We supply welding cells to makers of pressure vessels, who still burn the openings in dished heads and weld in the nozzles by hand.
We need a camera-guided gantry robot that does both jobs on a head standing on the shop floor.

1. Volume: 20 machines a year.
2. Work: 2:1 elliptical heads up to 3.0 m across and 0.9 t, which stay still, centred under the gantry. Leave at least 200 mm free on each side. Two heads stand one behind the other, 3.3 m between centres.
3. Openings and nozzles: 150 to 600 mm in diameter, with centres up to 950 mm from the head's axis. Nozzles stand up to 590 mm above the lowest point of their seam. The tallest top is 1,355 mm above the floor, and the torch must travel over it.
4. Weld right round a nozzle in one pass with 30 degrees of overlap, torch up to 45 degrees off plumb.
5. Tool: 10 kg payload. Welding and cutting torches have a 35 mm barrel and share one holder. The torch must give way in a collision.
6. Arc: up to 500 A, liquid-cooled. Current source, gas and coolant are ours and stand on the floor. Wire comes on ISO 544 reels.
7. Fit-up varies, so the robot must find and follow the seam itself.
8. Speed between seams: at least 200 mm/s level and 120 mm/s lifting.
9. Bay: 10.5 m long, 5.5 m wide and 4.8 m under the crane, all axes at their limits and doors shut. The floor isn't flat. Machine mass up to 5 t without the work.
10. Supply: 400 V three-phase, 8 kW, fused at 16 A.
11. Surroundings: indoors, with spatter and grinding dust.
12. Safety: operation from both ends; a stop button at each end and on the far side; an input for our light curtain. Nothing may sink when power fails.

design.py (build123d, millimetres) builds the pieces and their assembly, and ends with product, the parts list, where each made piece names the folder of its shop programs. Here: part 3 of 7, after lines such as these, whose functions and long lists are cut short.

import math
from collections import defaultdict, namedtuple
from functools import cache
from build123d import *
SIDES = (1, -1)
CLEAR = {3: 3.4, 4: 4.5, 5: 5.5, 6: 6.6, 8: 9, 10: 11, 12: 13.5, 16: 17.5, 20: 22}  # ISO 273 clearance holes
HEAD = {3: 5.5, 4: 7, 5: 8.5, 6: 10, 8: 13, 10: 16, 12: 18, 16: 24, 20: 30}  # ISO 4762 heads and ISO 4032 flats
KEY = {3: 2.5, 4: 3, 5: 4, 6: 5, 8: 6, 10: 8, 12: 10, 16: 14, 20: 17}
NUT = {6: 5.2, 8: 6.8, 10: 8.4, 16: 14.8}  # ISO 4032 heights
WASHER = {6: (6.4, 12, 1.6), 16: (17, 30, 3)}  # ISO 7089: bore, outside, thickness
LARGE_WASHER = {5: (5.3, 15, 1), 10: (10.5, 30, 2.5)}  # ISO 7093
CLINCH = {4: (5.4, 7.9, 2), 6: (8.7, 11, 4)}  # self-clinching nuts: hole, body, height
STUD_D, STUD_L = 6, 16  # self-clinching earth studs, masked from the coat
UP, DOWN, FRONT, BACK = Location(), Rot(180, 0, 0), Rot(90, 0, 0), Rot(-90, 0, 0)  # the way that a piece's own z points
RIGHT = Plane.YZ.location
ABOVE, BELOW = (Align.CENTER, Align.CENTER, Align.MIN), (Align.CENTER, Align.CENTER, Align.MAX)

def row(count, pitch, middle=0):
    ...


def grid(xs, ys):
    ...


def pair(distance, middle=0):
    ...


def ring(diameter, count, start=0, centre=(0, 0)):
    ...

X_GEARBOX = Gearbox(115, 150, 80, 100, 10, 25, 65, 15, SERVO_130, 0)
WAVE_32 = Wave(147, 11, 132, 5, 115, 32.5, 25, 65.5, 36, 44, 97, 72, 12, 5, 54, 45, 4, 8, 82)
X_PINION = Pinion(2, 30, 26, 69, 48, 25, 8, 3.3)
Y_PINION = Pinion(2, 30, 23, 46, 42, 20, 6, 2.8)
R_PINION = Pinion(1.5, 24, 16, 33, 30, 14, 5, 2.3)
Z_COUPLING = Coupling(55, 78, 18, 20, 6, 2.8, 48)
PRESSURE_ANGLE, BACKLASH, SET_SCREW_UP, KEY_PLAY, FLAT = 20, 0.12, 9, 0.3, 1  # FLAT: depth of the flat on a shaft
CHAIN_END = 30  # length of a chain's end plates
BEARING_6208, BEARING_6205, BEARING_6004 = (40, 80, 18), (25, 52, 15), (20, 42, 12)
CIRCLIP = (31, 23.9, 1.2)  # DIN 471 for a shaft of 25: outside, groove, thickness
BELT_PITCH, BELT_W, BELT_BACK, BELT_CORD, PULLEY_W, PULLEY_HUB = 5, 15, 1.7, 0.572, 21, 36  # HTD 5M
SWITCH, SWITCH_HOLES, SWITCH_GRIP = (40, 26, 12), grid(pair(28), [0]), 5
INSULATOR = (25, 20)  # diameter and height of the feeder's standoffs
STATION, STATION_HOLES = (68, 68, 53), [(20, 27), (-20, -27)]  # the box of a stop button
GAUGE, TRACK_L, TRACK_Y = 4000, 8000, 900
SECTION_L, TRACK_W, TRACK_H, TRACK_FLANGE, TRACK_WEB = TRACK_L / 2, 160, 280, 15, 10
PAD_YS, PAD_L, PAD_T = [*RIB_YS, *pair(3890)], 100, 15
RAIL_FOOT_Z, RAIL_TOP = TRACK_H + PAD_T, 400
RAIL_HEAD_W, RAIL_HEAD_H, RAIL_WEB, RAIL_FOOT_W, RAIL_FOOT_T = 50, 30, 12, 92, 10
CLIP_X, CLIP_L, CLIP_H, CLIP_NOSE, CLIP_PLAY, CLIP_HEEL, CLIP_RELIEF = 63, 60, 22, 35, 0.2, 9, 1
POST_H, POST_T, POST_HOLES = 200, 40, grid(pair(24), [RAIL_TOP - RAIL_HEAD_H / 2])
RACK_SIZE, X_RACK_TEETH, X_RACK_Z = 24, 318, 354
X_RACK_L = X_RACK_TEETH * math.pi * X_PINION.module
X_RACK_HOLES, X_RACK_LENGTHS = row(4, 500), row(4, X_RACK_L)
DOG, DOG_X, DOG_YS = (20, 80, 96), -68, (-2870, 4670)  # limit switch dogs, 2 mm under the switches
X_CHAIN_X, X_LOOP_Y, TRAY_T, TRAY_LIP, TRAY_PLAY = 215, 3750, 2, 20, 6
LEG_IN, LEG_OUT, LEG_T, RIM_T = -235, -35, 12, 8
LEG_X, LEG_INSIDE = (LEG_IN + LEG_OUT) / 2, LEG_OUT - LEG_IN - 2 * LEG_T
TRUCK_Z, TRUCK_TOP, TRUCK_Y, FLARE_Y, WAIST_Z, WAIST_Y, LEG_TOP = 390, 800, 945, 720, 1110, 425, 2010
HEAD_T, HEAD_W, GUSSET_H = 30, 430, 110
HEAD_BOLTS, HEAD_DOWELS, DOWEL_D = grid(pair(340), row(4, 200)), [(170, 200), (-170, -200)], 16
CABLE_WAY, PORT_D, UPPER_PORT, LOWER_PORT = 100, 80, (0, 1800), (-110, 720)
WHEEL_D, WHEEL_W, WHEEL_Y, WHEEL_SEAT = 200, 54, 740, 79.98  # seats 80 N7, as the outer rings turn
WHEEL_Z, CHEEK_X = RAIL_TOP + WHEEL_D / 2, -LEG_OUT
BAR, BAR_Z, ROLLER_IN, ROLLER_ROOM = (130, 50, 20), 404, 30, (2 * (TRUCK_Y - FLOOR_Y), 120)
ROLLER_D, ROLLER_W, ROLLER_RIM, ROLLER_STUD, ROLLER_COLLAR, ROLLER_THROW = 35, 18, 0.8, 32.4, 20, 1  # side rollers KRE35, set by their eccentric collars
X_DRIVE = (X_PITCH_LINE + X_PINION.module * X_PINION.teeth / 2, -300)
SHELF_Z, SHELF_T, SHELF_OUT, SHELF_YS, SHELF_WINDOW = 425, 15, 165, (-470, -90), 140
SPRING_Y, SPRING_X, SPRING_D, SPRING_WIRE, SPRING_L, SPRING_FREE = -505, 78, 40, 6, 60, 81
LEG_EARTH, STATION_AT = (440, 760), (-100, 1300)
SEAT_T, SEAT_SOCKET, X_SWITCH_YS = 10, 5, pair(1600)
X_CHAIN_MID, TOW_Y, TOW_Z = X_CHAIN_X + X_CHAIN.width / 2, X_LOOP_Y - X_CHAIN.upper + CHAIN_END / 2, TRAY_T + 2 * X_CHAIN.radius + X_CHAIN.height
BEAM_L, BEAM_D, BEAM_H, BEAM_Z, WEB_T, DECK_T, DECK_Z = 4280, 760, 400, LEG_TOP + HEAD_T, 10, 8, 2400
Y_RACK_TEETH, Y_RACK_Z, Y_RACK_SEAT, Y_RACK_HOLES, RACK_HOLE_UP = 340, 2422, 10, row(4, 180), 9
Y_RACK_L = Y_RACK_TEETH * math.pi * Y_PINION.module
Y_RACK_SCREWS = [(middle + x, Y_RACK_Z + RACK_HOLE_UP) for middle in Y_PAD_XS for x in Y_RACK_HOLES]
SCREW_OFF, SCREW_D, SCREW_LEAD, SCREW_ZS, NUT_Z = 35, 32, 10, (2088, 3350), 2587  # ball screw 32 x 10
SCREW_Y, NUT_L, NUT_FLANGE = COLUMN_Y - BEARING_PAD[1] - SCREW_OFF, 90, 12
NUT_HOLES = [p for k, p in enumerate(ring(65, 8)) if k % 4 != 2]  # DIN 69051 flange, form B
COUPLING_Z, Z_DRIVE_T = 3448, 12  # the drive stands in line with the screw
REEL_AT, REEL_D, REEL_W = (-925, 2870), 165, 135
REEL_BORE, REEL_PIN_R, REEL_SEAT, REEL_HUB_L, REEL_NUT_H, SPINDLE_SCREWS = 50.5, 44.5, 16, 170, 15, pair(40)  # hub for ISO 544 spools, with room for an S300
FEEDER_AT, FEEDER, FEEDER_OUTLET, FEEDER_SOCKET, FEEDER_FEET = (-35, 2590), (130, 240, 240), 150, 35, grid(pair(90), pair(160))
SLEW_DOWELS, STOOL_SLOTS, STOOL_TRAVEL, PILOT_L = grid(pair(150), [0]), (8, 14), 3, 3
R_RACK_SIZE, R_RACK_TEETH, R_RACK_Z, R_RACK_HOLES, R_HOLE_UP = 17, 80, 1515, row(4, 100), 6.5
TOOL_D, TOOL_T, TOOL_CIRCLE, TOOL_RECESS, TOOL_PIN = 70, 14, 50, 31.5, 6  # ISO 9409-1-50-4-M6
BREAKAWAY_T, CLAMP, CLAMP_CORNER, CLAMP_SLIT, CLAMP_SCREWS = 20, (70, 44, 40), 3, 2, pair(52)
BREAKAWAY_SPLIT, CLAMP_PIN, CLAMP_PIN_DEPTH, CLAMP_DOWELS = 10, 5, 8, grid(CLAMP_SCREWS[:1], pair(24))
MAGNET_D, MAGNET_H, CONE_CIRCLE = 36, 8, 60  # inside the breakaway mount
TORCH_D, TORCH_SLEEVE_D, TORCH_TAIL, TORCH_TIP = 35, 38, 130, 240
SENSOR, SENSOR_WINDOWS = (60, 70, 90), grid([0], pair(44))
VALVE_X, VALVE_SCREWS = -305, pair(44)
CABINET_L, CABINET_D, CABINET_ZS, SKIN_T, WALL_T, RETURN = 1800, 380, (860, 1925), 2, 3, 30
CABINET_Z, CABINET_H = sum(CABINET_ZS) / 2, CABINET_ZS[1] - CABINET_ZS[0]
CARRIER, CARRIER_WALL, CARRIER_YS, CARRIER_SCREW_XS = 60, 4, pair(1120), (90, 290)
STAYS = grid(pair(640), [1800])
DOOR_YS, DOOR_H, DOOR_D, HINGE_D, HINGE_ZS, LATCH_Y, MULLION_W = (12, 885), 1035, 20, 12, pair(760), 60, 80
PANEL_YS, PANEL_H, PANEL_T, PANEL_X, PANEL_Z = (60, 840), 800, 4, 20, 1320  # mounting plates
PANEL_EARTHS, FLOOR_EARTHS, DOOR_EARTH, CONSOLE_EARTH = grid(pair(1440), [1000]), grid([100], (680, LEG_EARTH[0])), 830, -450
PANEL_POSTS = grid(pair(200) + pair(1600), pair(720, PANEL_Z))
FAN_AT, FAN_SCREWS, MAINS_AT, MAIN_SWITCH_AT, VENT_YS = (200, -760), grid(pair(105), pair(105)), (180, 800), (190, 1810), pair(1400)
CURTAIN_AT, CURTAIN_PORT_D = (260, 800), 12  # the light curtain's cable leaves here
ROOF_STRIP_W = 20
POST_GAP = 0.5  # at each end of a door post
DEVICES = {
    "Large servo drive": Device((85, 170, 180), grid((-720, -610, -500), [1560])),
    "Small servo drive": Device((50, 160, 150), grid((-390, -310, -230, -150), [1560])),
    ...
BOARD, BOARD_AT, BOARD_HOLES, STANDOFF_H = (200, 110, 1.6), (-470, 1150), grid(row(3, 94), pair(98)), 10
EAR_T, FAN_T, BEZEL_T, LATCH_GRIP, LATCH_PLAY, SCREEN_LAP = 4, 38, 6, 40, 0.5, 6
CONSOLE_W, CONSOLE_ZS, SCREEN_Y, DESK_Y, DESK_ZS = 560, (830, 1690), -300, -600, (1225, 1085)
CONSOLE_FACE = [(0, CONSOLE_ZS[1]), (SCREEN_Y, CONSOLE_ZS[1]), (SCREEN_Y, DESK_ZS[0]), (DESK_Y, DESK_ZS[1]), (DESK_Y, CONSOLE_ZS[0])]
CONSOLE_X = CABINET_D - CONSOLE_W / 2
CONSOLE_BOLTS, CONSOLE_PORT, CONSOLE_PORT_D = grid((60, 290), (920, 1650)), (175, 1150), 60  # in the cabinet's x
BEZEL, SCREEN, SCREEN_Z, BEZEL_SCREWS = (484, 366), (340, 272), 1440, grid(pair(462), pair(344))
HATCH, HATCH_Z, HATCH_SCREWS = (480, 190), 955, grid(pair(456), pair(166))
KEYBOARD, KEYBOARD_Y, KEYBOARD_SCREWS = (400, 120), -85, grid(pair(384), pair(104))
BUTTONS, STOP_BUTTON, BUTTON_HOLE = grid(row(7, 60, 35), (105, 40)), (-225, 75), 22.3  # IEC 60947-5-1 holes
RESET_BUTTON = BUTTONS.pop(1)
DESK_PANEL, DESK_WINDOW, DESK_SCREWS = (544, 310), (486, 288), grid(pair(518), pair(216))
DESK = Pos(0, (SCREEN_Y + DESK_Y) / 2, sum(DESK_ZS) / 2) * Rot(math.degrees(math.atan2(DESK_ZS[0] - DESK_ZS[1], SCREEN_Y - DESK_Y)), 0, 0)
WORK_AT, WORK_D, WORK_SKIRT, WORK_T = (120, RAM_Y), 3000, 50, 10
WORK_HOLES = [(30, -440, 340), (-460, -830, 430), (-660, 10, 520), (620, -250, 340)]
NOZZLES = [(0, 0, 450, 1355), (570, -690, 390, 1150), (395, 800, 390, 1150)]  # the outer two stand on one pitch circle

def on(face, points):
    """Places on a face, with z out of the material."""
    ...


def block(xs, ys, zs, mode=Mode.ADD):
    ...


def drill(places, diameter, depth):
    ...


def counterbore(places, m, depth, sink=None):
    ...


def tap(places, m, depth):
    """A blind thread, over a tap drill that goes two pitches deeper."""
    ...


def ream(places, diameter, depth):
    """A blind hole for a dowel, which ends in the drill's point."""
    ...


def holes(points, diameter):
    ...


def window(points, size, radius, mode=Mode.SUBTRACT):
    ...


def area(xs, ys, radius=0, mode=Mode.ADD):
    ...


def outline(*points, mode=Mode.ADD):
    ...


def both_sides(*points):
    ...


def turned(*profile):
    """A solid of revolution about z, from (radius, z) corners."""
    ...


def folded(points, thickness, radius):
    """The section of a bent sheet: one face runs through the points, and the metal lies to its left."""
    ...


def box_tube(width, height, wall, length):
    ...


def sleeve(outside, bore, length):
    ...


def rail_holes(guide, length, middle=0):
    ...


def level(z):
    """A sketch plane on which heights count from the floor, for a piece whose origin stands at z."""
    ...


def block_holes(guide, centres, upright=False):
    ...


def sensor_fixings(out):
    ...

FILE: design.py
# ======== Cabinet and consoles ========
def make_cabinet_carrier():
    with BuildPart() as arm:
        add(box_tube(CARRIER, CARRIER, CARRIER_WALL, CABINET_D - 30 - LEG_OUT))
        drill([Pos(0, CARRIER / 2, x - LEG_OUT) * BACK for x in CARRIER_SCREW_XS], CLEAR[10], CARRIER_WALL)
        drill([Pos(0, -CARRIER / 2, x - LEG_OUT) * FRONT for x in CARRIER_SCREW_XS], 25, CARRIER_WALL)  # for the nuts and their socket
    return arm.part


def make_cabinet_stay():
    return sleeve(40, CLEAR[10], -LEG_OUT)


def make_cable_sleeve():
    return sleeve(PORT_D + 10, PORT_D, -LEG_OUT)


def make_cabinet_shell():
    """Roof, back and floor in one sheet. Origin in the middle of the back."""
    half = CABINET_H / 2
    back, floor = Pos(SKIN_T, 0, -CABINET_Z) * RIGHT, Pos(0, 0, SKIN_T - half)
    path = [(CABINET_D, half - RETURN), (CABINET_D, half), (0, half), (0, -half), (CABINET_D, -half), (CABINET_D, RETURN - half)]
    with BuildPart() as shell:
        extrude(Plane.XZ * folded(path, SKIN_T, SKIN_T), amount=CABINET_L / 2 - WALL_T, both=True)
        with BuildSketch(Plane(back)):
            window(grid(VENT_YS, row(6, 16, 1820)), (180, 6), 2.5, Mode.ADD)  # air outlets
        with BuildSketch(Plane(floor * Pos(*FAN_AT))):
            window(grid([0], row(8, 11)), (88, 7), 3, Mode.ADD)
        extrude(amount=-SKIN_T, mode=Mode.SUBTRACT)
        drill(on(back, [UPPER_PORT]), PORT_D, SKIN_T)
        drill(on(back, PANEL_POSTS), CLEAR[8], SKIN_T)  # a screw holds each post here while it is welded
        drill(on(back, STAYS) + on(floor, grid(CARRIER_SCREW_XS, CARRIER_YS)), CLEAR[10], SKIN_T)
        drill(on(floor, [MAINS_AT]), 32.5, SKIN_T)  # M32 gland
        drill(on(floor, [CURTAIN_AT]), CURTAIN_PORT_D, SKIN_T)
        drill(on(floor * Pos(*FAN_AT), FAN_SCREWS), CLINCH[4][0], SKIN_T)
        drill(on(floor, FLOOR_EARTHS), STUD_D, SKIN_T)
    return shell.part


def make_roof_strip():
    """Lies across the roof, over the mullion."""
    with BuildPart() as strip:
        block((2 * SKIN_T, CABINET_D - 2 * SKIN_T), pair(ROOF_STRIP_W), (0, SKIN_T))
    return strip.part


def make_cabinet_front_wall():
    with BuildPart() as wall:
        with BuildSketch(level(CABINET_Z)):
            area((0, CABINET_D), CABINET_ZS, 2 * SKIN_T)
            holes(CONSOLE_BOLTS, CLEAR[8])
            holes([CONSOLE_PORT], CONSOLE_PORT_D)
        extrude(amount=WALL_T)
    return wall.part


def make_cabinet_rear_wall():
    with BuildPart() as wall:
        add(make_cabinet_front_wall())
        drill(on(Pos(0, -CABINET_Z, WALL_T), [MAIN_SWITCH_AT]), BUTTON_HOLE, WALL_T)
    return wall.part


def make_door_post():
    with BuildPart() as post:
        Box(RETURN, CABINET_H - 2 * (RETURN + POST_GAP), WALL_T, align=ABOVE)
    return post.part


def make_mullion():
    """A channel that laps behind the shell's returns; the latches' tongues catch behind its edges."""
    half, edge = MULLION_W / 2, DOOR_D + SKIN_T + LATCH_PLAY - LATCH_GRIP
    with BuildPart() as mullion:
        extrude(folded([(edge, -half), (0, -half), (0, half), (edge, half)], SKIN_T, SKIN_T), amount=CABINET_H / 2 - 3 * SKIN_T, both=True)
    return mullion.part

def make_door():
    """A pan with four flanges and open corners. Origin in the middle of its rim."""
    width, bend = DOOR_YS[1] - DOOR_YS[0], 2 * SKIN_T
    with BuildPart() as door:
        for plane, across, along in ((Plane.XZ, width, DOOR_H), (Plane.YZ, DOOR_H, width)):
            extrude(plane * folded([(across / 2, 0), (across / 2, DOOR_D), (-across / 2, DOOR_D), (-across / 2, 0)], SKIN_T, SKIN_T), amount=along / 2 - bend - 1, both=True)
        drill([Pos(LATCH_Y - sum(DOOR_YS) / 2, 0, DOOR_D)], BUTTON_HOLE, SKIN_T)
        drill([Pos(DOOR_EARTH - sum(DOOR_YS) / 2, 0, DOOR_D)], STUD_D, SKIN_T)
    return door.part


def make_panel_post():
    with BuildPart() as post:
        Cylinder(15, PANEL_X - SKIN_T, align=ABOVE)
        Hole(4)
    return post.part


def device_screws(device):
    return [(y, z + s * (device.size[1] / 2 + 7)) for y, z in device.places for s in SIDES]


def mounting_plate(side):
    with BuildPart() as plate:
        with BuildSketch(level(PANEL_Z)):
            area((side * PANEL_YS[0], side * PANEL_YS[1]), pair(PANEL_H, PANEL_Z), 6)
            holes(PANEL_POSTS, CLEAR[8])
            holes([p for device in DEVICES.values() for p in device_screws(device)], 4)
            holes([(BOARD_AT[0] + y, BOARD_AT[1] + z) for y, z in BOARD_HOLES], 3)
            holes(PANEL_EARTHS, STUD_D)
        extrude(amount=PANEL_T)
    return plate.part


def make_drive_panel():
    return mounting_plate(-1)


def make_control_panel():
    return mounting_plate(1)


def make_interface_board():
    with BuildPart() as board:
        with BuildSketch():
            Rectangle(*BOARD[:2])
            holes(BOARD_HOLES, 3.2)
        extrude(amount=BOARD[2])
    return board.part


def make_console_side():
    with BuildPart() as side:
        with BuildSketch(level(CONSOLE_ZS[0])) as plan:
            outline(*CONSOLE_FACE, (0, CONSOLE_ZS[0]))
            fillet(plan.vertices(), 2 * SKIN_T)
        extrude(amount=SKIN_T / 2, both=True)
    return side.part


def make_console_face():
    """Roof, screen wall, desk and apron in one sheet."""
    low = Pos(0, 0, -CONSOLE_ZS[0])
    with BuildPart() as face:
        extrude(Plane.YZ * folded([(y, z - CONSOLE_ZS[0]) for y, z in CONSOLE_FACE], SKIN_T, SKIN_T), amount=CONSOLE_W / 2 - SKIN_T, both=True)
        with BuildSketch(Plane(low * Pos(0, SCREEN_Y, SCREEN_Z) * FRONT)):
            RectangleRounded(BEZEL[0] - 44, BEZEL[1] - 44, 4)
        with BuildSketch(Plane(low * Pos(0, DESK_Y, HATCH_Z) * FRONT)):
            RectangleRounded(HATCH[0] - 48, HATCH[1] - 48, 10)
        with BuildSketch(Plane(low * DESK)):
            RectangleRounded(*DESK_WINDOW, 6)
        extrude(amount=-SKIN_T, mode=Mode.SUBTRACT)
        drill(on(low * DESK, DESK_SCREWS), CLINCH[6][0], SKIN_T)
        drill(on(low * Pos(0, SCREEN_Y, SCREEN_Z) * FRONT, BEZEL_SCREWS) + on(low * Pos(0, DESK_Y, HATCH_Z) * FRONT, HATCH_SCREWS), CLINCH[4][0], SKIN_T)
    return face.part


def make_desk_panel():
    """Carries the buttons and the keyboard, and lifts out with them."""
    with BuildPart() as panel:
        with BuildSketch():
            RectangleRounded(*DESK_PANEL, 6)
            window([(0, KEYBOARD_Y)], (KEYBOARD[0] - 32, KEYBOARD[1] - 32), 4)
            holes([*BUTTONS, RESET_BUTTON, STOP_BUTTON], BUTTON_HOLE)
            holes([(x, KEYBOARD_Y + y) for x, y in KEYBOARD_SCREWS], CLINCH[4][0])
            holes(DESK_SCREWS, CLEAR[6])
        extrude(amount=WALL_T)
    return panel.part


def console_back(side):
    wall = Pos(0, -SKIN_T, -CONSOLE_ZS[0]) * FRONT
    with BuildPart() as back:
        extrude(Plane.YZ * folded([(DESK_Y + SKIN_T, 0), (0, 0), (0, CONSOLE_ZS[1] - CONSOLE_ZS[0] - SKIN_T)], SKIN_T, SKIN_T), amount=CONSOLE_W / 2 - SKIN_T, both=True)
        drill(on(wall, [(side * (x - CONSOLE_X), z) for x, z in CONSOLE_BOLTS]), CLEAR[8], SKIN_T)
        drill(on(wall, [(side * (CONSOLE_PORT[0] - CONSOLE_X), CONSOLE_PORT[1])]), CONSOLE_PORT_D, SKIN_T)
        drill([Pos(0, CONSOLE_EARTH, SKIN_T)], STUD_D, SKIN_T)
    return back.part


def make_console_back():
    return console_back(1)


def make_rear_console_back():
    return console_back(-1)


def make_console_hatch():
    with BuildPart() as hatch:
        with BuildSketch():
            RectangleRounded(*HATCH, 6)
            holes(HATCH_SCREWS, CLEAR[4])
        extrude(amount=SKIN_T)
    return hatch.part


# ======== Bought parts, modelled simply ========
@cache
def cap_screw(m, length):
    """ISO 4762"""
    with BuildPart() as screw:
        add(turned((0, -length), (m / 2 - 0.4, -length), (m / 2, 0.4 - length), (m / 2, 0), (HEAD[m] / 2, 0), (HEAD[m] / 2, m), (0, m)))
        with BuildSketch(Plane.XY.offset(m)):
            RegularPolygon(KEY[m] / 2, 6, major_radius=False)
        extrude(amount=-0.55 * m, mode=Mode.SUBTRACT)
    return screw.part


@cache
def set_screw(m, length):
    """ISO 4026"""
    with BuildPart() as screw:
        add(turned((0, -length), (m / 2 - 0.6, -length), (m / 2, 0.6 - length), (m / 2, 0), (0, 0)))
        with BuildSketch():
            RegularPolygon(m / 4, 6, major_radius=False)
        extrude(amount=-0.45 * m, mode=Mode.SUBTRACT)
    return screw.part


@cache
def hex_nut(m, flats, height):
    with BuildPart() as nut:
        with BuildSketch():
            RegularPolygon(flats / 2, 6, major_radius=False)
            holes([(0, 0)], m)
        extrude(amount=height)
    return nut.part


def hex_bolt(m, length, head):
    """ISO 4017"""
    with BuildPart() as bolt:
        with BuildSketch():
            RegularPolygon(HEAD[m] / 2, 6, major_radius=False)
        extrude(amount=head)
        Cylinder(m / 2, length, align=BELOW)
        chamfer(bolt.edges().sort_by(Axis.Z)[0], 0.6)
    return bolt.part


def lock_nut(m):
    """ISO 7040"""
    with BuildPart() as nut:
        add(hex_nut(m, HEAD[m], NUT[m]))
        add(sleeve(0.88 * HEAD[m], m, NUT[m] + 0.3 * m))
    return nut.part


@cache
def clinch_nut(m):
    shank, body, height = CLINCH[m]
    with BuildPart() as nut:
        add(stepped([(shank, -0.9, 0), (body, 0, height)]))
        Hole(m / 2)
    return nut.part


def grommet(hole, wall):
    """Origin on the wall's outer face."""
    seat, bore, lip = hole / 2, hole / 2 - 1.5, hole / 2 + 1.5
    return turned((bore, 2), (lip, 2), (lip, 0), (seat, 0), (seat, -wall), (lip - 0.7, -wall), (seat - 0.5, -wall - 3), (bore, -wall - 3))


def make_beam_dowel():
    with BuildPart() as pin:
        add(dowel(DOWEL_D, HEAD_T + WEB_T))
        Hole(DOWEL_D / 2 - 3)
        block((0, DOWEL_D), pair(2), (0, HEAD_T + WEB_T), Mode.SUBTRACT)
    return pin.part


def dowel(diameter, length):
    with BuildPart() as pin:
        Cylinder(diameter / 2, length, align=ABOVE)
        chamfer(pin.edges().filter_by(GeomType.CIRCLE), diameter / 10)
    return pin.part


def stepped(steps, play=0):
    """Cylinders (diameter, from, to) on one axis; with play, the room that they turn in."""
    with BuildPart() as shaft:
        for diameter, low, high in steps:
            with Locations((0, 0, low - play)):
                Cylinder(diameter / 2 + play, high - low + 2 * play, align=ABOVE)
    return shaft.part


def raceway(size):
    bore, outside, width = size
    return [(bore + 0.32 * (outside - bore), 0, width), (bore + 0.6 * (outside - bore), 0.3 * width, 0.7 * width)]


@cache
def inner_ring(size):
    with BuildPart() as race:
        add(stepped(raceway(size)))
        Hole(size[0] / 2)
    return race.part


@cache
def outer_ring(size):
    with BuildPart() as race:
        Cylinder(size[1] / 2, size[2], align=ABOVE)
        chamfer(race.edges().filter_by(GeomType.CIRCLE), 0.6)
        add(stepped(raceway(size), 0.05), mode=Mode.SUBTRACT)
    return race.part


ROLLER_RACE = [(27.6, -ROLLER_RIM, 0), (22, -ROLLER_W - ROLLER_RIM, 0), (27.6, -ROLLER_W - 2 * ROLLER_RIM, -ROLLER_W - ROLLER_RIM)]


def make_roller_stud():
    with BuildPart() as stud:
        add(stepped([*ROLLER_RACE, (16, 0, ROLLER_STUD)]))
        add(Pos(0, ROLLER_THROW) * stepped([(ROLLER_COLLAR - 0.03, 0, 14)]))
    return stud.part


def make_side_roller():
    with BuildPart() as roller:
        add(stepped([(ROLLER_D, -ROLLER_W - ROLLER_RIM, -ROLLER_RIM)]))
        add(stepped(ROLLER_RACE, 0.05), mode=Mode.SUBTRACT)
    return roller.part


def make_rail():
    """Light rail with a machined head, from the joint in the middle of the track to its end."""
    top = RAIL_TOP - RAIL_FOOT_Z
    with BuildPart() as rail:
        with BuildSketch(Plane.XZ):
            outline(*both_sides((RAIL_FOOT_W / 2, 0), (RAIL_FOOT_W / 2, RAIL_FOOT_T), (CLIP_NOSE - 2, RAIL_FOOT_T), (RAIL_WEB / 2, 22), (RAIL_WEB / 2, top - RAIL_HEAD_H),
                                (RAIL_HEAD_W / 2, top - RAIL_HEAD_H), (RAIL_HEAD_W / 2, top - 2), (RAIL_HEAD_W / 2 - 2, top)))
        extrude(amount=-SECTION_L)
        drill(on(Pos(RAIL_WEB / 2, 0, X_RACK_Z - RAIL_FOOT_Z) * RIGHT, [(middle + y, 0) for middle in pair(X_RACK_L, X_RACK_L) for y in X_RACK_HOLES]), CLEAR[8], RAIL_WEB)
        tap([Pos(x, SECTION_L, z - RAIL_FOOT_Z) * BACK for x, z in POST_HOLES], 10, 20)
        ream(on(Pos(0, 0, -RAIL_FOOT_Z) * FRONT, POST_HOLES), 10, 22)  # two dowels line up the heads at the joint
    return rail.part


def rack(module, teeth, size):
    """Along x, with its back on y = 0 and its teeth toward +y; it ends in the middle of a gap."""
    pitch, slope = math.pi * module, math.tan(math.radians(PRESSURE_ANGLE))
    tip, root, floor, half = pitch / 4 - module * slope, pitch / 4 + 1.25 * module * slope, size - 2.25 * module, teeth * pitch / 2 - 0.1
    with BuildPart() as bar:
        with BuildSketch():
            outline((-half, 0), (-half, floor), *[p for x in row(teeth, pitch) for p in ((x - root, floor), (x - tip, size), (x + tip, size), (x + root, floor))], (half, floor), (half, 0))
        extrude(amount=size / 2, both=True)
    return bar.part


def make_x_rack():
    with BuildPart() as bar:
        add(rack(X_PINION.module, X_RACK_TEETH, RACK_SIZE))
        drill(on(FRONT, grid(X_RACK_HOLES, [0])), 8, 16)
    return Compound([Pos(x, 0) * bar.part for x in X_RACK_LENGTHS])


def make_y_rack():
    with BuildPart() as bars:
        with Locations(*grid(pair(Y_RACK_L), [0])):
            add(rack(Y_PINION.module, Y_RACK_TEETH, RACK_SIZE))
        counterbore(on(Pos(0, -Y_RACK_Z, RACK_SIZE / 2), Y_RACK_SCREWS), 6, RACK_SIZE, 8)
    return bars.part


def make_r_rack():
    with BuildPart() as bar:
        add(rack(R_PINION.module, R_RACK_TEETH, R_RACK_SIZE))
        counterbore(on(Pos(0, R_HOLE_UP, R_RACK_SIZE / 2), grid(R_RACK_HOLES, [0])), 5, R_RACK_SIZE)
    return bar.part


def guide_bar(guide, length, play):
    wide, waist, high = guide.width / 2 + play, guide.waist / 2 + play, guide.height
    with BuildPart() as bar:
        with BuildSketch(Plane.YZ):
            outline(*both_sides((wide, -play), (wide, high * 0.45), (waist, high * 0.58), (waist, high * 0.68), (wide, high * 0.8), (wide, high * 0.95 + play), (wide - high * 0.05, high + play)))
        extrude(amount=length / 2, both=True)
    return bar.part


def guide_rail(guide, length):
    with BuildPart() as rail:
        add(guide_bar(guide, length, 0))
        counterbore(on(Pos(0, 0, guide.height), grid(rail_holes(guide, length), [0])), guide.screw, guide.height, guide.sink)
    return rail.part


def guide_block(guide):
    with BuildPart() as runner:
        block(pair(guide.steel), pair(guide.body), (guide.gap, guide.top))
        block(pair(guide.steel), pair(guide.flange_w), (guide.top - guide.flange, guide.top))
        block(pair(guide.length), pair(guide.body - 2), (guide.gap, guide.top - 2))  # end caps with wipers
        add(guide_bar(guide, guide.length, 0.15), mode=Mode.SUBTRACT)
        drill(on(Pos(0, 0, guide.top), block_holes(guide, [(0, 0)])), guide.thread, guide.deep)
    return runner.part


def rotor_steps(servo):
    return [(servo.shaft, -0.7 * servo.length, servo.reach), (0.5 * servo.frame, -0.55 * servo.length, -0.15 * servo.length)]


def servo_sockets(servo):
    """Mouths of the power socket and of the encoder socket."""
    return [(0, servo.frame / 2 + 16, -share * servo.length) for share in (0.62, 0.9)]


@cache
def servo_case(servo):
    notch, stator = servo.circle * math.sqrt(2) / 4 - HEAD[servo.screw] / 2 - 1.5, 0.8 * servo.length
    with BuildPart() as case:
        with BuildSketch():
            RectangleRounded(servo.frame, servo.frame, servo.frame / 20)
            holes(ring(servo.circle, 4, 45), CLEAR[servo.screw])
        extrude(amount=-servo.flange)
        with BuildSketch():  # stator and brake, with their corners free for the screws
            Rectangle(servo.frame, servo.frame)
            window(grid(pair(servo.frame + 2 * notch), pair(servo.frame + 2 * notch)), (servo.frame, servo.frame), HEAD[servo.screw] / 2)
        extrude(amount=-stator)
        add(stepped([(servo.spigot, 0, 3), (0.86 * servo.frame, -servo.length, 0)]))  # spigot and encoder cap
        with Locations(*[Pos(*p) * BACK for p in servo_sockets(servo)]):
            Cylinder(servo.frame / 16 + 4, 30, align=BELOW)
        add(stepped(rotor_steps(servo), 0.1), mode=Mode.SUBTRACT)
    return case.part


@cache
def servo_rotor(servo):
    with BuildPart() as rotor:
        add(stepped(rotor_steps(servo)))
        block((servo.shaft / 2 - FLAT, servo.shaft), pair(servo.shaft), (7, servo.reach), Mode.SUBTRACT)
    return rotor.part


def motor_seat(box):
    """Where the motor's flange lies on a gearbox."""
    return Pos(0, box.angled, box.body / 2 - box.length) * FRONT if box.angled else Pos(0, 0, -box.length)


def output_steps(box):
    end = box.body / 2 - box.length - 15 if box.angled else box.servo.reach + 16 - box.length
    return [(box.shaft + 10, end, box.collar), (0.5 * box.body, -28, -14), (box.shaft, box.collar, box.reach)]


def input_steps(box):
    sun = (12, 26, box.angled - box.shaft / 2 - 6) if box.angled else (box.shaft + 10, 26, box.servo.reach + 15.5)
    return [(box.servo.shaft + 14, 8, box.servo.reach + 4), (box.servo.shaft + 22, 16, 26), sun]


@cache
def gearbox_housing(box):
    servo, seat = box.servo, motor_seat(box)
    with BuildPart() as case:
        add(stepped([(box.spigot, 0, 4), (box.body, 10 - box.length, 0)]))
        if box.angled:
            block(pair(box.body), pair(box.body), (-box.length, box.body - box.length))
        with BuildSketch(Plane(seat)):
            RectangleRounded(servo.frame, servo.frame, servo.frame / 20)
        extrude(amount=box.angled - box.body / 2 if box.angled else 0.35 * box.length)
        drill(on(UP, ring(box.circle, 4, 45)), box.screw, 2 * box.screw)
        drill(on(seat * DOWN, ring(servo.circle, 4, 45)), servo.screw, 2.2 * servo.screw)
        drill([seat * DOWN], servo.spigot, 8)
        add(stepped(output_steps(box), 0.1), mode=Mode.SUBTRACT)
        add(seat * stepped(input_steps(box), 0.1), mode=Mode.SUBTRACT)
    return case.part


@cache
def gearbox_output(box, gear):
    with BuildPart() as shaft:
        add(stepped(output_steps(box)))
        chamfer(shaft.edges().filter_by(GeomType.CIRCLE).sort_by(Axis.Z)[-1], 0.5)
        block((0, box.shaft / 2 + gear.key_rise - KEY_PLAY), pair(gear.key - 0.04), (box.collar + 3, box.reach - 3))  # comes with its key fitted
    return shaft.part


@cache
def gearbox_input(box):
    servo = box.servo
    with BuildPart() as hub:
        add(stepped(input_steps(box)))
        with BuildSketch():  # clamp hub, which bears on the flat of the motor's shaft
            Circle(servo.shaft / 2)
            area((servo.shaft / 2 - FLAT, servo.shaft), pair(servo.shaft), mode=Mode.SUBTRACT)
        extrude(amount=servo.reach + 1, mode=Mode.SUBTRACT)
    return hub.part


def input_end(wave):
    return wave.length - wave.face - 1


def wave_housing(wave):
    with BuildPart() as case:
        add(stepped([(wave.body, -wave.depth, wave.face - 1)]))
        chamfer(case.edges().filter_by(GeomType.CIRCLE), 0.8)
        Cylinder(wave.flange_d / 2, wave.flange, align=ABOVE)
        drill(on(Pos(0, 0, wave.flange), ring(wave.circle, 12)), wave.screw + 0.5, wave.flange)
        add(Pos(0, 0, -0.8 * wave.depth) * sleeve(wave.body + 2, wave.body - 0.8, 0.5), mode=Mode.SUBTRACT)  # joint of the input cover
        drill(on(Pos(0, 0, -wave.depth) * DOWN, ring(0.86 * wave.body, 6, 30)), 0.07 * wave.body, 2)  # sunk screws of the cover
        drill([Pos(0, 0, wave.face)], wave.out_d + 0.9, wave.face - 2)  # the output turns in here, on crossed rollers
        Hole(wave.shaft / 2 + 0.45)
    return case.part


def wave_output(wave):
    with BuildPart() as disc:
        add(stepped([(wave.out_d, 2.3, wave.face)]))
        chamfer(disc.edges().filter_by(GeomType.CIRCLE), 0.5)
        drill(on(Pos(0, 0, wave.face), ring(wave.out_circle, wave.out_count)), wave.out_screw, 1.5 * wave.out_screw)
        drill(on(Pos(0, 0, wave.face), ring(wave.pin_circle, 2, -180 / wave.out_count)), wave.pin, wave.pin + 3)
        drill([Pos(0, 0, wave.face)], wave.shaft + 5, 1)  # seat of the shaft's seal
        Hole(wave.shaft / 2 + 0.45)
    return disc.part


def wave_input(wave):
    with BuildPart() as shaft:
        add(stepped([(wave.shaft, -input_end(wave), wave.face + 1), (wave.in_d, -input_end(wave), -wave.depth - 0.4)]))
        drill(on(Pos(0, 0, -input_end(wave)) * DOWN, ring(wave.in_circle, 6)), wave.in_screw, 4.5)
        Hole(wave.bore / 2)
        chamfer(shaft.faces().sort_by(Axis.Z)[-1].edges(), 0.5)
    return shaft.part


def screw_key_seat():
    return Pos(key_top(Z_COUPLING) - Z_COUPLING.key, 0, COUPLING_Z - Z_COUPLING.screws / 2 - SCREW_ZS[1]) * RIGHT


def make_screw_key():
    """DIN 6885 A"""
    with BuildPart() as key:
        with BuildSketch():
            SlotOverall(28, Z_COUPLING.key, rotation=90)
        extrude(amount=Z_COUPLING.key)
    return key.part


def coupling_screws():
    return [Pos(Z_COUPLING.hub / 2, 0, z) * RIGHT for z in pair(Z_COUPLING.screws)]


def make_z_coupling():
    size = Z_COUPLING
    with BuildPart() as coupling:
        Cylinder(size.hub / 2, size.length)
        Hole(size.bore / 2)
        chamfer(coupling.edges().filter_by(GeomType.CIRCLE), 0.5)
        add(Pos(0, 0, -size.jaws / 2) * sleeve(size.hub, size.hub - 2, size.jaws), mode=Mode.SUBTRACT)
        block((0, size.bore / 2 + size.key_rise), pair(size.key), pair(size.length), Mode.SUBTRACT)
        drill(coupling_screws(), 5, (size.hub - size.bore) / 2)
    return coupling.part


def make_ball_screw():
    """Origin on the shoulder under the fixed bearings."""
    length, journal = SCREW_ZS[1] - SCREW_ZS[0], BEARING_6205[0]
    with BuildPart() as screw:
        add(stepped([(SCREW_D, -length, 0), (journal, -length - 20, 48), (Z_COUPLING.bore, 48, 94)]))
        chamfer(screw.edges().filter_by(GeomType.CIRCLE).sort_by(Axis.Z)[-1], 0.5)
        add(screw_key_seat() * make_screw_key(), mode=Mode.SUBTRACT)
        add(Pos(0, 0, -length - BEARING_6205[2]) * DOWN * sleeve(*CIRCLIP[:2], CIRCLIP[2] + 0.1), mode=Mode.SUBTRACT)
    return screw.part


def make_tail_circlip():
    """Keeps the floating bearing on the foot of the screw. Its lugs are left off"""
    with BuildPart() as clip:
        add(sleeve(*CIRCLIP))
        block((0, CIRCLIP[0]), pair(3), (0, CIRCLIP[2]), Mode.SUBTRACT)
    return clip.part


def make_ball_nut():
    with BuildPart() as nut:
        with BuildSketch():
            Circle(40)
            Rectangle(80, 62, mode=Mode.INTERSECT)
            holes(NUT_HOLES, CLEAR[8])
        extrude(amount=-NUT_FLANGE)
        Cylinder(24.99, NUT_L - NUT_FLANGE, align=ABOVE)
        Hole(SCREW_D / 2 + 0.2)
    return nut.part


def make_lock_nut():
    with BuildPart() as nut:
        add(stepped([(33, 0, 2), (38, 2, 12)]))
        Hole(BEARING_6205[0] / 2)
        with PolarLocations(19, 4):
            Box(4, 5, 30, mode=Mode.SUBTRACT)
    return nut.part


def pulley_radius(teeth):
    return teeth * BELT_PITCH / (2 * math.pi) - BELT_CORD


def pulley(teeth, bore, hub=0):
    """Origin in the belt's middle. With a hub it has two flanges and a set screw; without, it is centred and bolted on the slew reducer's input, and the belt slides on from above."""
    radius, half = pulley_radius(teeth), PULLEY_W / 2
    with BuildPart() as wheel:
        with BuildSketch():
            Circle(radius)
            holes(ring(2 * radius - 1.2, teeth), 3.1)
        extrude(amount=half, both=True)
        add(stepped([(2 * radius + 6, -half, 2 - half)]))
        if hub:
            add(stepped([(2 * radius + 6, half - 2, half), (hub, half, half + 10)]))
            drill([Pos(hub / 2, 0, half + 5) * RIGHT], 5, hub / 2)
        else:
            add(Pos(0, 0, -half - PILOT_L) * sleeve(WAVE_32.in_d + 8, WAVE_32.in_d, PILOT_L))
            drill(on(Pos(0, 0, half), ring(WAVE_32.in_circle, 6, 30)), CLEAR[WAVE_32.in_screw], PULLEY_W)
        Hole(bore / 2)
    return wheel.part


def belt(teeth, centres):
    """Round a pulley at the origin and one along +x; its teeth are left off"""
    near, far = map(pulley_radius, teeth)
    cos = (near - far) / centres
    sin = math.sqrt(1 - cos * cos)
    with BuildPart() as band:
        with BuildSketch():
            for grow, mode in ((BELT_BACK, Mode.ADD), (0, Mode.SUBTRACT)):
                a, b = near + grow, far + grow
                with BuildLine():
                    first = ThreePointArc((a * cos, a * sin), (-a, 0), (a * cos, -a * sin))
                    second = ThreePointArc((centres + b * cos, -b * sin), (centres + b, 0), (centres + b * cos, b * sin))
                    Line(first @ 1, second @ 0)
                    Line(second @ 1, first @ 0)
                make_face(mode=mode)
        extrude(amount=BELT_W / 2, both=True)
    return band.part


def chain_pins_at(chain):
    """The pitch, and a place at each pin with x toward the next."""
    pitch = 2 * chain.radius * math.sin(math.pi / (2 * chain.bend))
    lower, upper = (int((run - CHAIN_END - chain.height / 2) // pitch) for run in (chain.lower, chain.upper))
    places = [Pos(-k * pitch, -chain.radius) for k in range(lower, 0, -1)]
    places += [Rot(0, 0, 180 * k / chain.bend) * Pos(0, -chain.radius) * Rot(0, 0, 90 / chain.bend) for k in range(chain.bend)]
    return pitch, places + [Pos(-k * pitch, chain.radius) * Rot(0, 0, 180) for k in range(upper + 1)]


def chain_fixings(chain):
    """Threaded bushes in the end plates: outside the upper run, and inside the lower. A lying chain has a foot with plain holes there instead."""
    ends = [(chain.upper, chain.radius)] + [(chain.lower, -chain.radius)] * (not chain.lying)
    return [Pos(CHAIN_END / 2 - run, y + chain.height / 2, z) * BACK for run, y in ends for z in pair(chain.screws)]


def chain_link(chain, length, bars, first=False, last=False):
    """Two side plates and two cross bars: round at its own pin, hollow at the next. The end links take screws."""
    half = chain.height / 2
    with BuildPart() as link:
        with BuildSketch(Plane.XY.offset(chain.width / 2 - chain.wall), Plane.XY.offset(-chain.width / 2)):
            area((0, length if last else length - half * math.sin(math.pi / chain.bend) - 1), pair(chain.height))
            if not first:
                Circle(half - 0.3)
            if not last:
                holes([(length, 0)], chain.height - 0.4)
        extrude(amount=chain.wall)
        foot = first and chain.lying
        for s in SIDES[foot:]:
            block(bars, (s * (half - chain.screw), s * half), pair(chain.width - chain.wall))
        if foot:
            drill([Pos(sum(bars) / 2, -half, z) * FRONT for z in pair(chain.screws)], CLEAR[chain.screw], chain.screw)
        elif first or last:
            drill([Pos(sum(bars) / 2, 0, z) * (BACK if first else FRONT) * Pos(0, 0, half) for z in pair(chain.screws)], chain.screw, chain.screw)
    return link.part


def energy_chain(chain):
    """The bend's centre is the origin."""
    pitch, places = chain_pins_at(chain)
    start, end = chain.lower + places[0].position.X, chain.upper + places[-1].position.X
    link = chain_link(chain, pitch, (0, chain.bar))
    return Compound([Pos(-chain.lower, -chain.radius) * chain_link(chain, start, (0, CHAIN_END), first=True), *[place * link for place in places[:-1]],
                     places[-1] * chain_link(chain, end, (end - CHAIN_END, end), last=True)])


def chain_pins(chain):
    """The heads of the links' pins."""
    head = stepped([(0.4 * chain.height, -0.5, 0.5)])
    return Compound([place * Pos(0, 0, z) * head for place in chain_pins_at(chain)[1] for z in pair(chain.width + 1)])


def buffer(size, stud, stud_length=12):
    with BuildPart() as rubber:
        Cylinder(size / 2, size, align=ABOVE)
        fillet(rubber.edges().sort_by(Axis.Z)[-1], size / 8)
        Cylinder(stud / 2, stud_length, align=BELOW)
    return rubber.part


@cache
def make_limit_switch():
    with BuildPart() as switch:
        with BuildSketch():
            RectangleRounded(*SWITCH[:2], 2)
        extrude(amount=SWITCH[2])
        counterbore(on(Pos(0, 0, SWITCH[2]), SWITCH_HOLES), 4, SWITCH[2], SWITCH[2] - SWITCH_GRIP)
    return switch.part


def make_wire_feeder():
    """Origin in the middle of its back."""
    width, height, depth = FEEDER
    with BuildPart() as feeder:
        with BuildSketch(Plane.YZ) as side:
            outline((-height / 2, 0), (height / 2, 0), (height / 2, depth), (50 - height / 2, depth), (-height / 2, depth - 50))
            fillet(side.vertices(), 12)
        extrude(amount=width / 2, both=True)
        block((-5, width), (25, height), (100, depth), Mode.SUBTRACT)  # the motor's corner
        with Locations(Pos(0, -height / 2, FEEDER_OUTLET) * FRONT):
            Cylinder(22, FEEDER_SOCKET, align=ABOVE)  # Euro torch socket
        drill(on(DOWN, FEEDER_FEET), 6, 12)
        add(make_feeder_motor(), mode=Mode.SUBTRACT)
    return feeder.part


def make_feeder_motor():
    with BuildPart() as motor:
        add(Pos(-5, 75, 170) * RIGHT * stepped([(88, 0, 85), (50, -8, 0), (70, -16, -8)]))
        fillet(motor.edges().sort_by(Axis.X)[-1], 10)
    return motor.part


def make_feeder_insulator():
    diameter, height = INSULATOR
    with BuildPart() as standoff:
        add(stepped([(diameter, 0, height), (6, height, height + 10)]))
        drill([DOWN], 6, 10)
    return standoff.part


SPINDLE = [(20, 0, 150), (32, 110, 140)]  # the axle, and the sprung friction discs at its end


def make_reel_spindle():
    """Origin on the bracket's cheek."""
    with BuildPart() as spindle:
        add(stepped([(60, 0, 10), *SPINDLE]))
        drill(on(DOWN, grid([0], SPINDLE_SCREWS)), 8, 10)
    return spindle.part


def make_reel_hub():
    with BuildPart() as hub:
        add(stepped([(110, REEL_SEAT - 5, REEL_SEAT), (REEL_BORE - 0.5, REEL_SEAT, REEL_HUB_L)]))
        chamfer(hub.edges().sort_by(Axis.Z)[-1], 1)
        add(Pos(REEL_PIN_R, 0) * stepped([(9, REEL_SEAT, REEL_SEAT + 12)]))  # drives the reel
        add(stepped(SPINDLE, 0.1), mode=Mode.SUBTRACT)
    return hub.part


def make_reel_nut():
    with BuildPart() as nut:
        with BuildSketch():
            Circle(42)
            holes(ring(96, 8), 22)
            holes([(0, 0)], REEL_BORE - 0.5)
        extrude(amount=REEL_NUT_H)
    return nut.part


def make_wire_reel():
    with BuildPart() as reel:
        add(stepped([(REEL_D - 14, 0, REEL_W), (REEL_D, 0, 5), (REEL_D, REEL_W - 5, REEL_W)]))
        Hole(REEL_BORE / 2)
        drill([Pos(REEL_PIN_R, 0) * DOWN], 10, 15)
    return reel.part


def breakaway_cones(mode):
    """Three cones seat the plate on the base, always in the same place."""
    cone = turned((0, 0), (3, 0), (2.2, 2), (0, 2))
    with Locations(*on(Pos(0, 0, BREAKAWAY_SPLIT), ring(CONE_CIRCLE, 3, 90))):
        add(cone, mode=mode)


def make_breakaway_magnet():
    return stepped([(MAGNET_D, BREAKAWAY_SPLIT - MAGNET_H, BREAKAWAY_SPLIT)])


def make_breakaway_mount():
    """The base, with magnet and switch; only this half is screwed to the tool flange."""
    with BuildPart() as mount:
        add(stepped([(TOOL_D, 0, BREAKAWAY_SPLIT), (TOOL_RECESS - 0.04, -4, 0)]))
        chamfer(mount.edges().sort_by(Axis.Z)[-1], 1)
        breakaway_cones(Mode.ADD)
        add(make_breakaway_magnet(), mode=Mode.SUBTRACT)
        counterbore(on(Pos(0, 0, BREAKAWAY_SPLIT), ring(TOOL_CIRCLE, 4, 45)), 6, BREAKAWAY_SPLIT, 6.5)
        drill([Pos(0, TOOL_CIRCLE / 2) * DOWN], TOOL_PIN + 0.05, 8)
    return mount.part


def make_breakaway_plate():
    """Carries the torch clamp. A collision tips it off the cones, which opens the switch."""
    top = Pos(0, 0, BREAKAWAY_T)
    with BuildPart() as plate:
        add(stepped([(TOOL_D, BREAKAWAY_SPLIT, BREAKAWAY_T)]))
        chamfer(plate.edges().sort_by(Axis.Z)[0], 1)
        breakaway_cones(Mode.SUBTRACT)
        drill(on(top, grid(CLAMP_SCREWS, [0])), 6, BREAKAWAY_T - BREAKAWAY_SPLIT)
        drill(on(top, CLAMP_DOWELS), CLAMP_PIN, 7)
    return plate.part


def make_torch():
    with BuildPart() as torch:
        add(turned((0, TORCH_TAIL), (12, TORCH_TAIL), (TORCH_D / 2, TORCH_TAIL - 50), (TORCH_D / 2, -80), (9, -100), (9, -160), (0, -160)))
    return torch.part


def make_torch_sleeve():
    with BuildPart() as tube:
        Cylinder(TORCH_SLEEVE_D / 2, CLAMP[2] + 30)
        Hole(TORCH_D / 2)
    return tube.part


def make_gas_nozzle():
    with BuildPart() as nozzle:
        add(turned((0, -160), (12, -160), (12, -200), (8.5, -224), (7.5, -224), (7.5, -205), (3, -205), (3, -222), (0.6, -226), (0.6, -TORCH_TIP), (0, -TORCH_TIP)))
    return nozzle.part


def make_seam_sensor():
    """Its two windows look along -y."""
    with BuildPart() as sensor:
        with BuildSketch():
            RectangleRounded(*SENSOR[:2], 6)
        extrude(amount=SENSOR[2] / 2, both=True)
        drill(sensor_fixings(0), 6, 12)
        drill(on(Pos(0, -SENSOR[1] / 2, 0) * FRONT, SENSOR_WINDOWS), 30, 3)
        with Locations(Pos(0, SENSOR[1] / 2, 0) * BACK):
            Cylinder(8, 14, align=ABOVE)  # M12 socket
    return sensor.part


def make_sensor_windows():
    with BuildPart() as panes:
        with Locations(*on(Pos(0, 3 - SENSOR[1] / 2, 0) * FRONT, SENSOR_WINDOWS)):
            Cylinder(15, 2, align=ABOVE)
    return panes.part


def make_gas_valve():
    with BuildPart() as valve:
        block(pair(56), pair(30), (0, 4))
        block(pair(32), pair(30), (4, 34))
        with Locations(Pos(0, 0, 22) * FRONT):
            Cylinder(7, 60)  # inlet and outlet, G1/8
        drill(on(Pos(0, 0, 4), grid(VALVE_SCREWS, [0])), CLEAR[4], 4)
    return valve.part


def make_valve_coil():
    with BuildPart() as coil:
        with BuildSketch(Plane.XY.offset(34)):
            RectangleRounded(32, 40, 6)
        extrude(amount=55)
    return coil.part


def poles(width):
    return row(int(width // 12), 10)


def device(size):
    """A unit of the control gear: its case, a mounting ear above and below, two terminal strips and vents."""
    width, height, depth = size
    with BuildPart() as unit:
        with BuildSketch():
            RectangleRounded(width, height, 3)
        extrude(amount=depth - 8)
        with BuildSketch():
            RectangleRounded(width - 10, height + 28, 3)
            holes(grid([0], pair(height + 14)), CLEAR[4])
        extrude(amount=EAR_T)
        for y in pair(height - 24):
            block(pair(width - 12), pair(14, y), (depth - 8, depth))
        drill(on(Pos(0, 0, depth), grid(poles(width), pair(height - 24))), 5, 5)
        if height > 120:
            with Locations(*[(0, y, depth - 8) for y in row(5, 10)]):
                Box(width - 20, 4, 4, mode=Mode.SUBTRACT)
    return unit.part


def make_standoff():
    with BuildPart() as post:
        with BuildSketch():
            RegularPolygon(2.75, 6, major_radius=False)
        extrude(amount=STANDOFF_H)
        Cylinder(1.5, 6, align=BELOW)
        drill([Pos(0, 0, STANDOFF_H)], 3, 7)
    return post.part

def make_fan():
    with BuildPart() as fan:
        with BuildSketch():
            RectangleRounded(120, 120, 6)
            holes([(0, 0)], 115)
            holes(FAN_SCREWS, CLEAR[4])
            Circle(27)
        extrude(amount=FAN_T)
        with PolarLocations(42, 4, 45):
            Box(36, 5, 4, align=ABOVE)
        with Locations(*[Rot(0, 0, 72 * k) * Pos(40, 0, 21) * Rot(35, 0, 0) for k in range(5)]):
            Box(30, 34, 2)
    return fan.part


def make_mains_gland():
    with BuildPart() as gland:
        add(hex_nut(19, 40, 8))
        add(stepped([(32, -14, 0), (37, 8, 32)]))
        Hole(9.25)
    return gland.part


def make_main_switch():
    """Handle of the isolator, on its barrel."""
    with BuildPart() as handle:
        add(stepped([(22, -14, 0), (64, 0, 6), (44, 6, 16)]))
        block(pair(12), pair(56), (16, 34))
    return handle.part


def make_switch_block():
    with BuildPart() as contacts:
        Box(58, 58, 70, align=BELOW)
        drill([UP], 22, 13)
    return contacts.part


def make_hinge_pin_half():
    with BuildPart() as half:
        add(stepped([(HINGE_D, -30, 0), (6.9, 0, 20)]))
        block((-HINGE_D / 2, 0), pair(4), (-30, 0))  # weld flat
    return half.part


def make_hinge_socket_half():
    with BuildPart() as half:
        Cylinder(HINGE_D / 2, 30, align=ABOVE)
        block(pair(4), (-HINGE_D / 2, 0), (0, 30))  # weld flat
        drill([DOWN], 7, 22)
    return half.part


def make_latch_barrel():
    with BuildPart() as barrel:
        add(stepped([(22, -30, 0), (30, 0, 4)]))
        add(stepped([(12, -30, 4), (18, -8, 4)], 0.1), mode=Mode.SUBTRACT)
    return barrel.part


def make_latch_plug():
    with BuildPart() as plug:
        add(stepped([(12, -30.2, 0), (18, -8, 3), (18, -LATCH_GRIP, -30.2)]))
        block(pair(8), pair(8), (-LATCH_GRIP - 2.8, -LATCH_GRIP))
        block(pair(14), pair(3), (-2, 3), Mode.SUBTRACT)
        drill([Pos(0, 0, -LATCH_GRIP - 2.8) * DOWN], 5, 10)
    return plug.part


def make_latch_tongue():
    with BuildPart() as tongue:
        with BuildSketch():
            area((-32, 10), pair(20), 6)
            Rectangle(8.2, 8.2, mode=Mode.SUBTRACT)
        extrude(amount=WALL_T)
    return tongue.part


def pane(lap, thickness, mode=Mode.ADD):
    """A slab in the middle of the bezel, larger than the picture by its lap."""
    block(pair(SCREEN[0] + 2 * lap), pair(SCREEN[1] + 2 * lap), pair(thickness, BEZEL_T / 2), mode)


def make_panel_pc():
    with BuildPart() as computer:
        with BuildSketch():
            RectangleRounded(*BEZEL, 8)
            holes(BEZEL_SCREWS, CLEAR[4])
        extrude(amount=BEZEL_T)
        Box(BEZEL[0] - 48, BEZEL[1] - 48, 60, align=BELOW)
        block(pair(SCREEN[0]), pair(SCREEN[1]), (BEZEL_T - 3, BEZEL_T), Mode.SUBTRACT)
        pane(SCREEN_LAP + 2, 4, Mode.SUBTRACT)
    return computer.part


def make_screen():
    with BuildPart() as glass:
        pane(SCREEN_LAP, 2)
    return glass.part


def make_screen_gasket():
    """Drawn free: the glass squeezes each lip by a sixth."""
    with BuildPart() as gasket:
        pane(SCREEN_LAP + 2, 4)
        pane(SCREEN_LAP, 1.6, Mode.SUBTRACT)
        pane(0, 4, Mode.SUBTRACT)
    return gasket.part


def make_keyboard():
    with BuildPart() as keyboard:
        with BuildSketch():
            RectangleRounded(*KEYBOARD, 6)
            holes(KEYBOARD_SCREWS, CLEAR[4])
        extrude(amount=EAR_T)
        Box(KEYBOARD[0] - 36, KEYBOARD[1] - 36, 20, align=BELOW)
        with BuildSketch(Plane.XY.offset(EAR_T)):
            with GridLocations(22, 22, 16, 4):
                Rectangle(17, 17)
        extrude(amount=3)
    return keyboard.part


@cache
def make_push_button():
    with BuildPart() as button:
        add(stepped([(22, -38, 0), (29, 0, 7), (22, 7, 11)]))
    return button.part


def make_stop_button():
    with BuildPart() as button:
        add(stepped([(22, -45, 0), (29.5, 0, 11), (20, 11, 20), (40, 20, 36)]))
        fillet(button.edges().sort_by(Axis.Z)[-1], 7)
    return button.part


def make_stop_station():
    with BuildPart() as box:
        with BuildSketch():
            RectangleRounded(*STATION[:2], 5)
        extrude(amount=STATION[2])
        counterbore(on(Pos(0, 0, STATION[2]), STATION_HOLES), 4, STATION[2], STATION[2] - EAR_T)
        add(Pos(0, 0, STATION[2]) * make_stop_button(), mode=Mode.SUBTRACT)
    return box.part


def dome(inset):
    radius, rise = WORK_D / 2 - inset, WORK_D / 4 - inset
    with BuildPart() as solid:
        with BuildSketch(Plane.XZ):
            with Locations((0, WORK_SKIRT)):
                Ellipse(radius, rise)
            area((0, radius), (WORK_SKIRT, WORK_D), mode=Mode.INTERSECT)
            area((0, radius), (0, WORK_SKIRT))
        revolve(axis=Axis.Z)
    return solid.part


def make_vessel_head():
    with BuildPart() as head:
        add(Rot(0, 0, 100) * dome(0))
        for x, y, diameter, top in NOZZLES:
            with Locations((x, y)):
                Cylinder(diameter / 2, top, align=ABOVE)
        add(Rot(0, 0, 100) * dome(WORK_T), mode=Mode.SUBTRACT)
        for x, y, diameter in WORK_HOLES + [(x, y, d - 2.4 * WORK_T) for x, y, d, _ in NOZZLES]:
            drill([Pos(x, y) * DOWN], diameter, WORK_D)
    return head.part


# ======== Assembly ========
Copy = namedtuple("Copy", "name body place shape")
COPIES, FASTENERS, SCREW_LENGTH = defaultdict(list), {}, {}


def put(name, shape, body, places):
    """Copies of a piece on a body, or shared out evenly among a list of bodies."""
    bodies = [body] if isinstance(body, str) else body
    for k, place in enumerate(places):
        COPIES[name].append(Copy(f"{name}-{len(COPIES[name]) + 1}", bodies[k * len(bodies) // len(places)], place, shape))
    return [place * shape for place in places]


def screws(name, m, length, body, places):
    FASTENERS[name], SCREW_LENGTH[name] = {"bought": f"ISO4762 M{m}x{length}"}, length + m
    return put(name, cap_screw(m, length), body, places)


def grub_screws(name, length, body, hubs, radius):
    """M5 set screws along each hub's x, with their tips at that radius."""
    FASTENERS[name], SCREW_LENGTH[name] = {"bought": f"ISO4026 M5x{length}"}, length
    return put(name, set_screw(5, length), body, [hub * Pos(radius + length, 0, 0) * RIGHT for hub in hubs])


def nuts(name, m, body, places):
    FASTENERS[name], SCREW_LENGTH[name] = {"bought": f"ISO4032 M{m}"}, 2 * m
    return put(name, hex_nut(m, HEAD[m], NUT[m]), body, places)


def lock_nuts(name, m, body, places):
    FASTENERS[name], SCREW_LENGTH[name] = {"bought": f"ISO7040 M{m}"}, 2 * m
    return put(name, lock_nut(m), body, places)


def clinch_nuts(name, m, body, places):
    FASTENERS[name], SCREW_LENGTH[name] = {"bought": f"CLINCH M{m}"}, m
    return put(name, clinch_nut(m), body, places)


def washers(name, m, body, places):
    bore, outside, thickness = WASHER[m]
    FASTENERS[name], SCREW_LENGTH[name] = {"bought": f"ISO7089 M{m}"}, m
    return put(name, sleeve(outside, bore, thickness), body, places)


def large_washers(name, m, body, places):
    bore, outside, thickness = LARGE_WASHER[m]
    FASTENERS[name], SCREW_LENGTH[name] = {"bought": f"large washer ISO 7093 M{m}, {outside} x {thickness:g}", "material": "steel", "finish": "zinc steel"}, m
    return put(name, sleeve(outside, bore, thickness), body, places)


def dowels(name, diameter, length, body, places):
    """Each has its middle on the joint's face."""
    FASTENERS[name], SCREW_LENGTH[name] = {"bought": f"ISO2338 {diameter}x{length}"}, length
    return put(name, dowel(diameter, length), body, each(places, Pos(0, 0, -length / 2)))


def studs(name, body, places):
    FASTENERS[name], SCREW_LENGTH[name] = {"bought": f"STUD M{STUD_D}x{STUD_L}"}, STUD_L
    return put(name, stepped([(STUD_D, 0, STUD_L)]), body, places)


def grommets(name, hole, wall, body, places):
    FASTENERS[name], SCREW_LENGTH[name] = {"bought": f"snap-in cable bush, hole {hole}, wall {wall:g}", "material": "EPDM rubber", "finish": "black rubber"}, wall
    return put(name, grommet(hole, wall), body, places)


def each(frames, *places):
    return [frame * place for frame in frames for place in places]


def over(frames, points, z=0, way=UP):
    return [frame * Pos(x, y, z) * way for frame in frames for x, y in points]


def flanks(points, out):
    """Places (y, z) on the right side of the ram, then on its left."""
    return over([RIGHT], points, out) + over([RIGHT], points, -out, DOWN)


def motor_screws(frames, servo):
    return over(frames, ring(servo.circle, 4, 45), -servo.flange, DOWN)


def rolled(gear, distance):
    """Degrees that a pinion turns over a length of its rack."""
    return math.degrees(2 * distance / (gear.module * gear.teeth))


def key_top(gear):
    return gear.bore / 2 + gear.key_rise - KEY_PLAY


def numbered(name, count):
    return [f"{name} {k + 1}" for k in range(count)]


TWICE = [UP, Rot(0, 0, 180)]
LEGS = each(TWICE, Pos(GAUGE / 2, 0, 0))
TRACKS = each([Pos(0, TRACK_Y, 0)], *LEGS)
SECTIONS = each(each(TRACKS, *TWICE), Pos(0, SECTION_L / 2, 0))
CLIPS = each(each(over(SECTIONS, grid([0], PAD_YS), RAIL_FOOT_Z), *TWICE), Pos(CLIP_X, 0, 0))
X_RACKS = over(TRACKS, [(RAIL_WEB / 2, 0)], X_RACK_Z, Rot(0, 0, -90))
COLUMNS = each(LEGS, Pos(LEG_X, 0, 0))
TRUCK_ENDS = each(each(LEGS, *TWICE), Pos(0, TRUCK_Y, 0))
WHEELS = over(LEGS, grid([0], pair(2 * WHEEL_Y)), WHEEL_Z, RIGHT)
WHEEL_BEARINGS = each(WHEELS, Pos(0, 0, -WHEEL_W / 2), Pos(0, 0, WHEEL_W / 2 - BEARING_6208[2]))
ROLLERS = over(TRUCK_ENDS[:2], grid(pair(RAIL_HEAD_W + ROLLER_D), [-ROLLER_IN - ROLLER_THROW]), BAR_Z)
SHELVES = each(LEGS, Pos(*X_DRIVE, SHELF_Z))
SPRINGS = each(LEGS, Pos(SPRING_X, SPRING_Y, SHELF_Z - SHELF_T / 2) * RIGHT)
X_BOXES = each(SHELVES, Rot(0, 180, 0))
X_MOTORS = each(X_BOXES, motor_seat(X_GEARBOX))
X_OUTPUTS = [shelf * Rot(0, 0, rolled(X_PINION, X_DRIVE[1] - s * TRACK_Y) % (360 / X_PINION.teeth)) * DOWN for s, shelf in zip(SIDES, SHELVES)]
X_SWITCH_SEATS = over(LEGS[:1], grid([DOG_X], X_SWITCH_YS), TRUCK_Z, DOWN * Rot(0, 0, 90))
STATION_SEAT = LEGS[1] * RIGHT * Pos(*STATION_AT, LEG_OUT)
X_CHAINS = [Pos(s * (GAUGE / 2 + X_CHAIN_MID), X_LOOP_Y, (TOW_Z + TRAY_T) / 2) * RIGHT for s in SIDES]
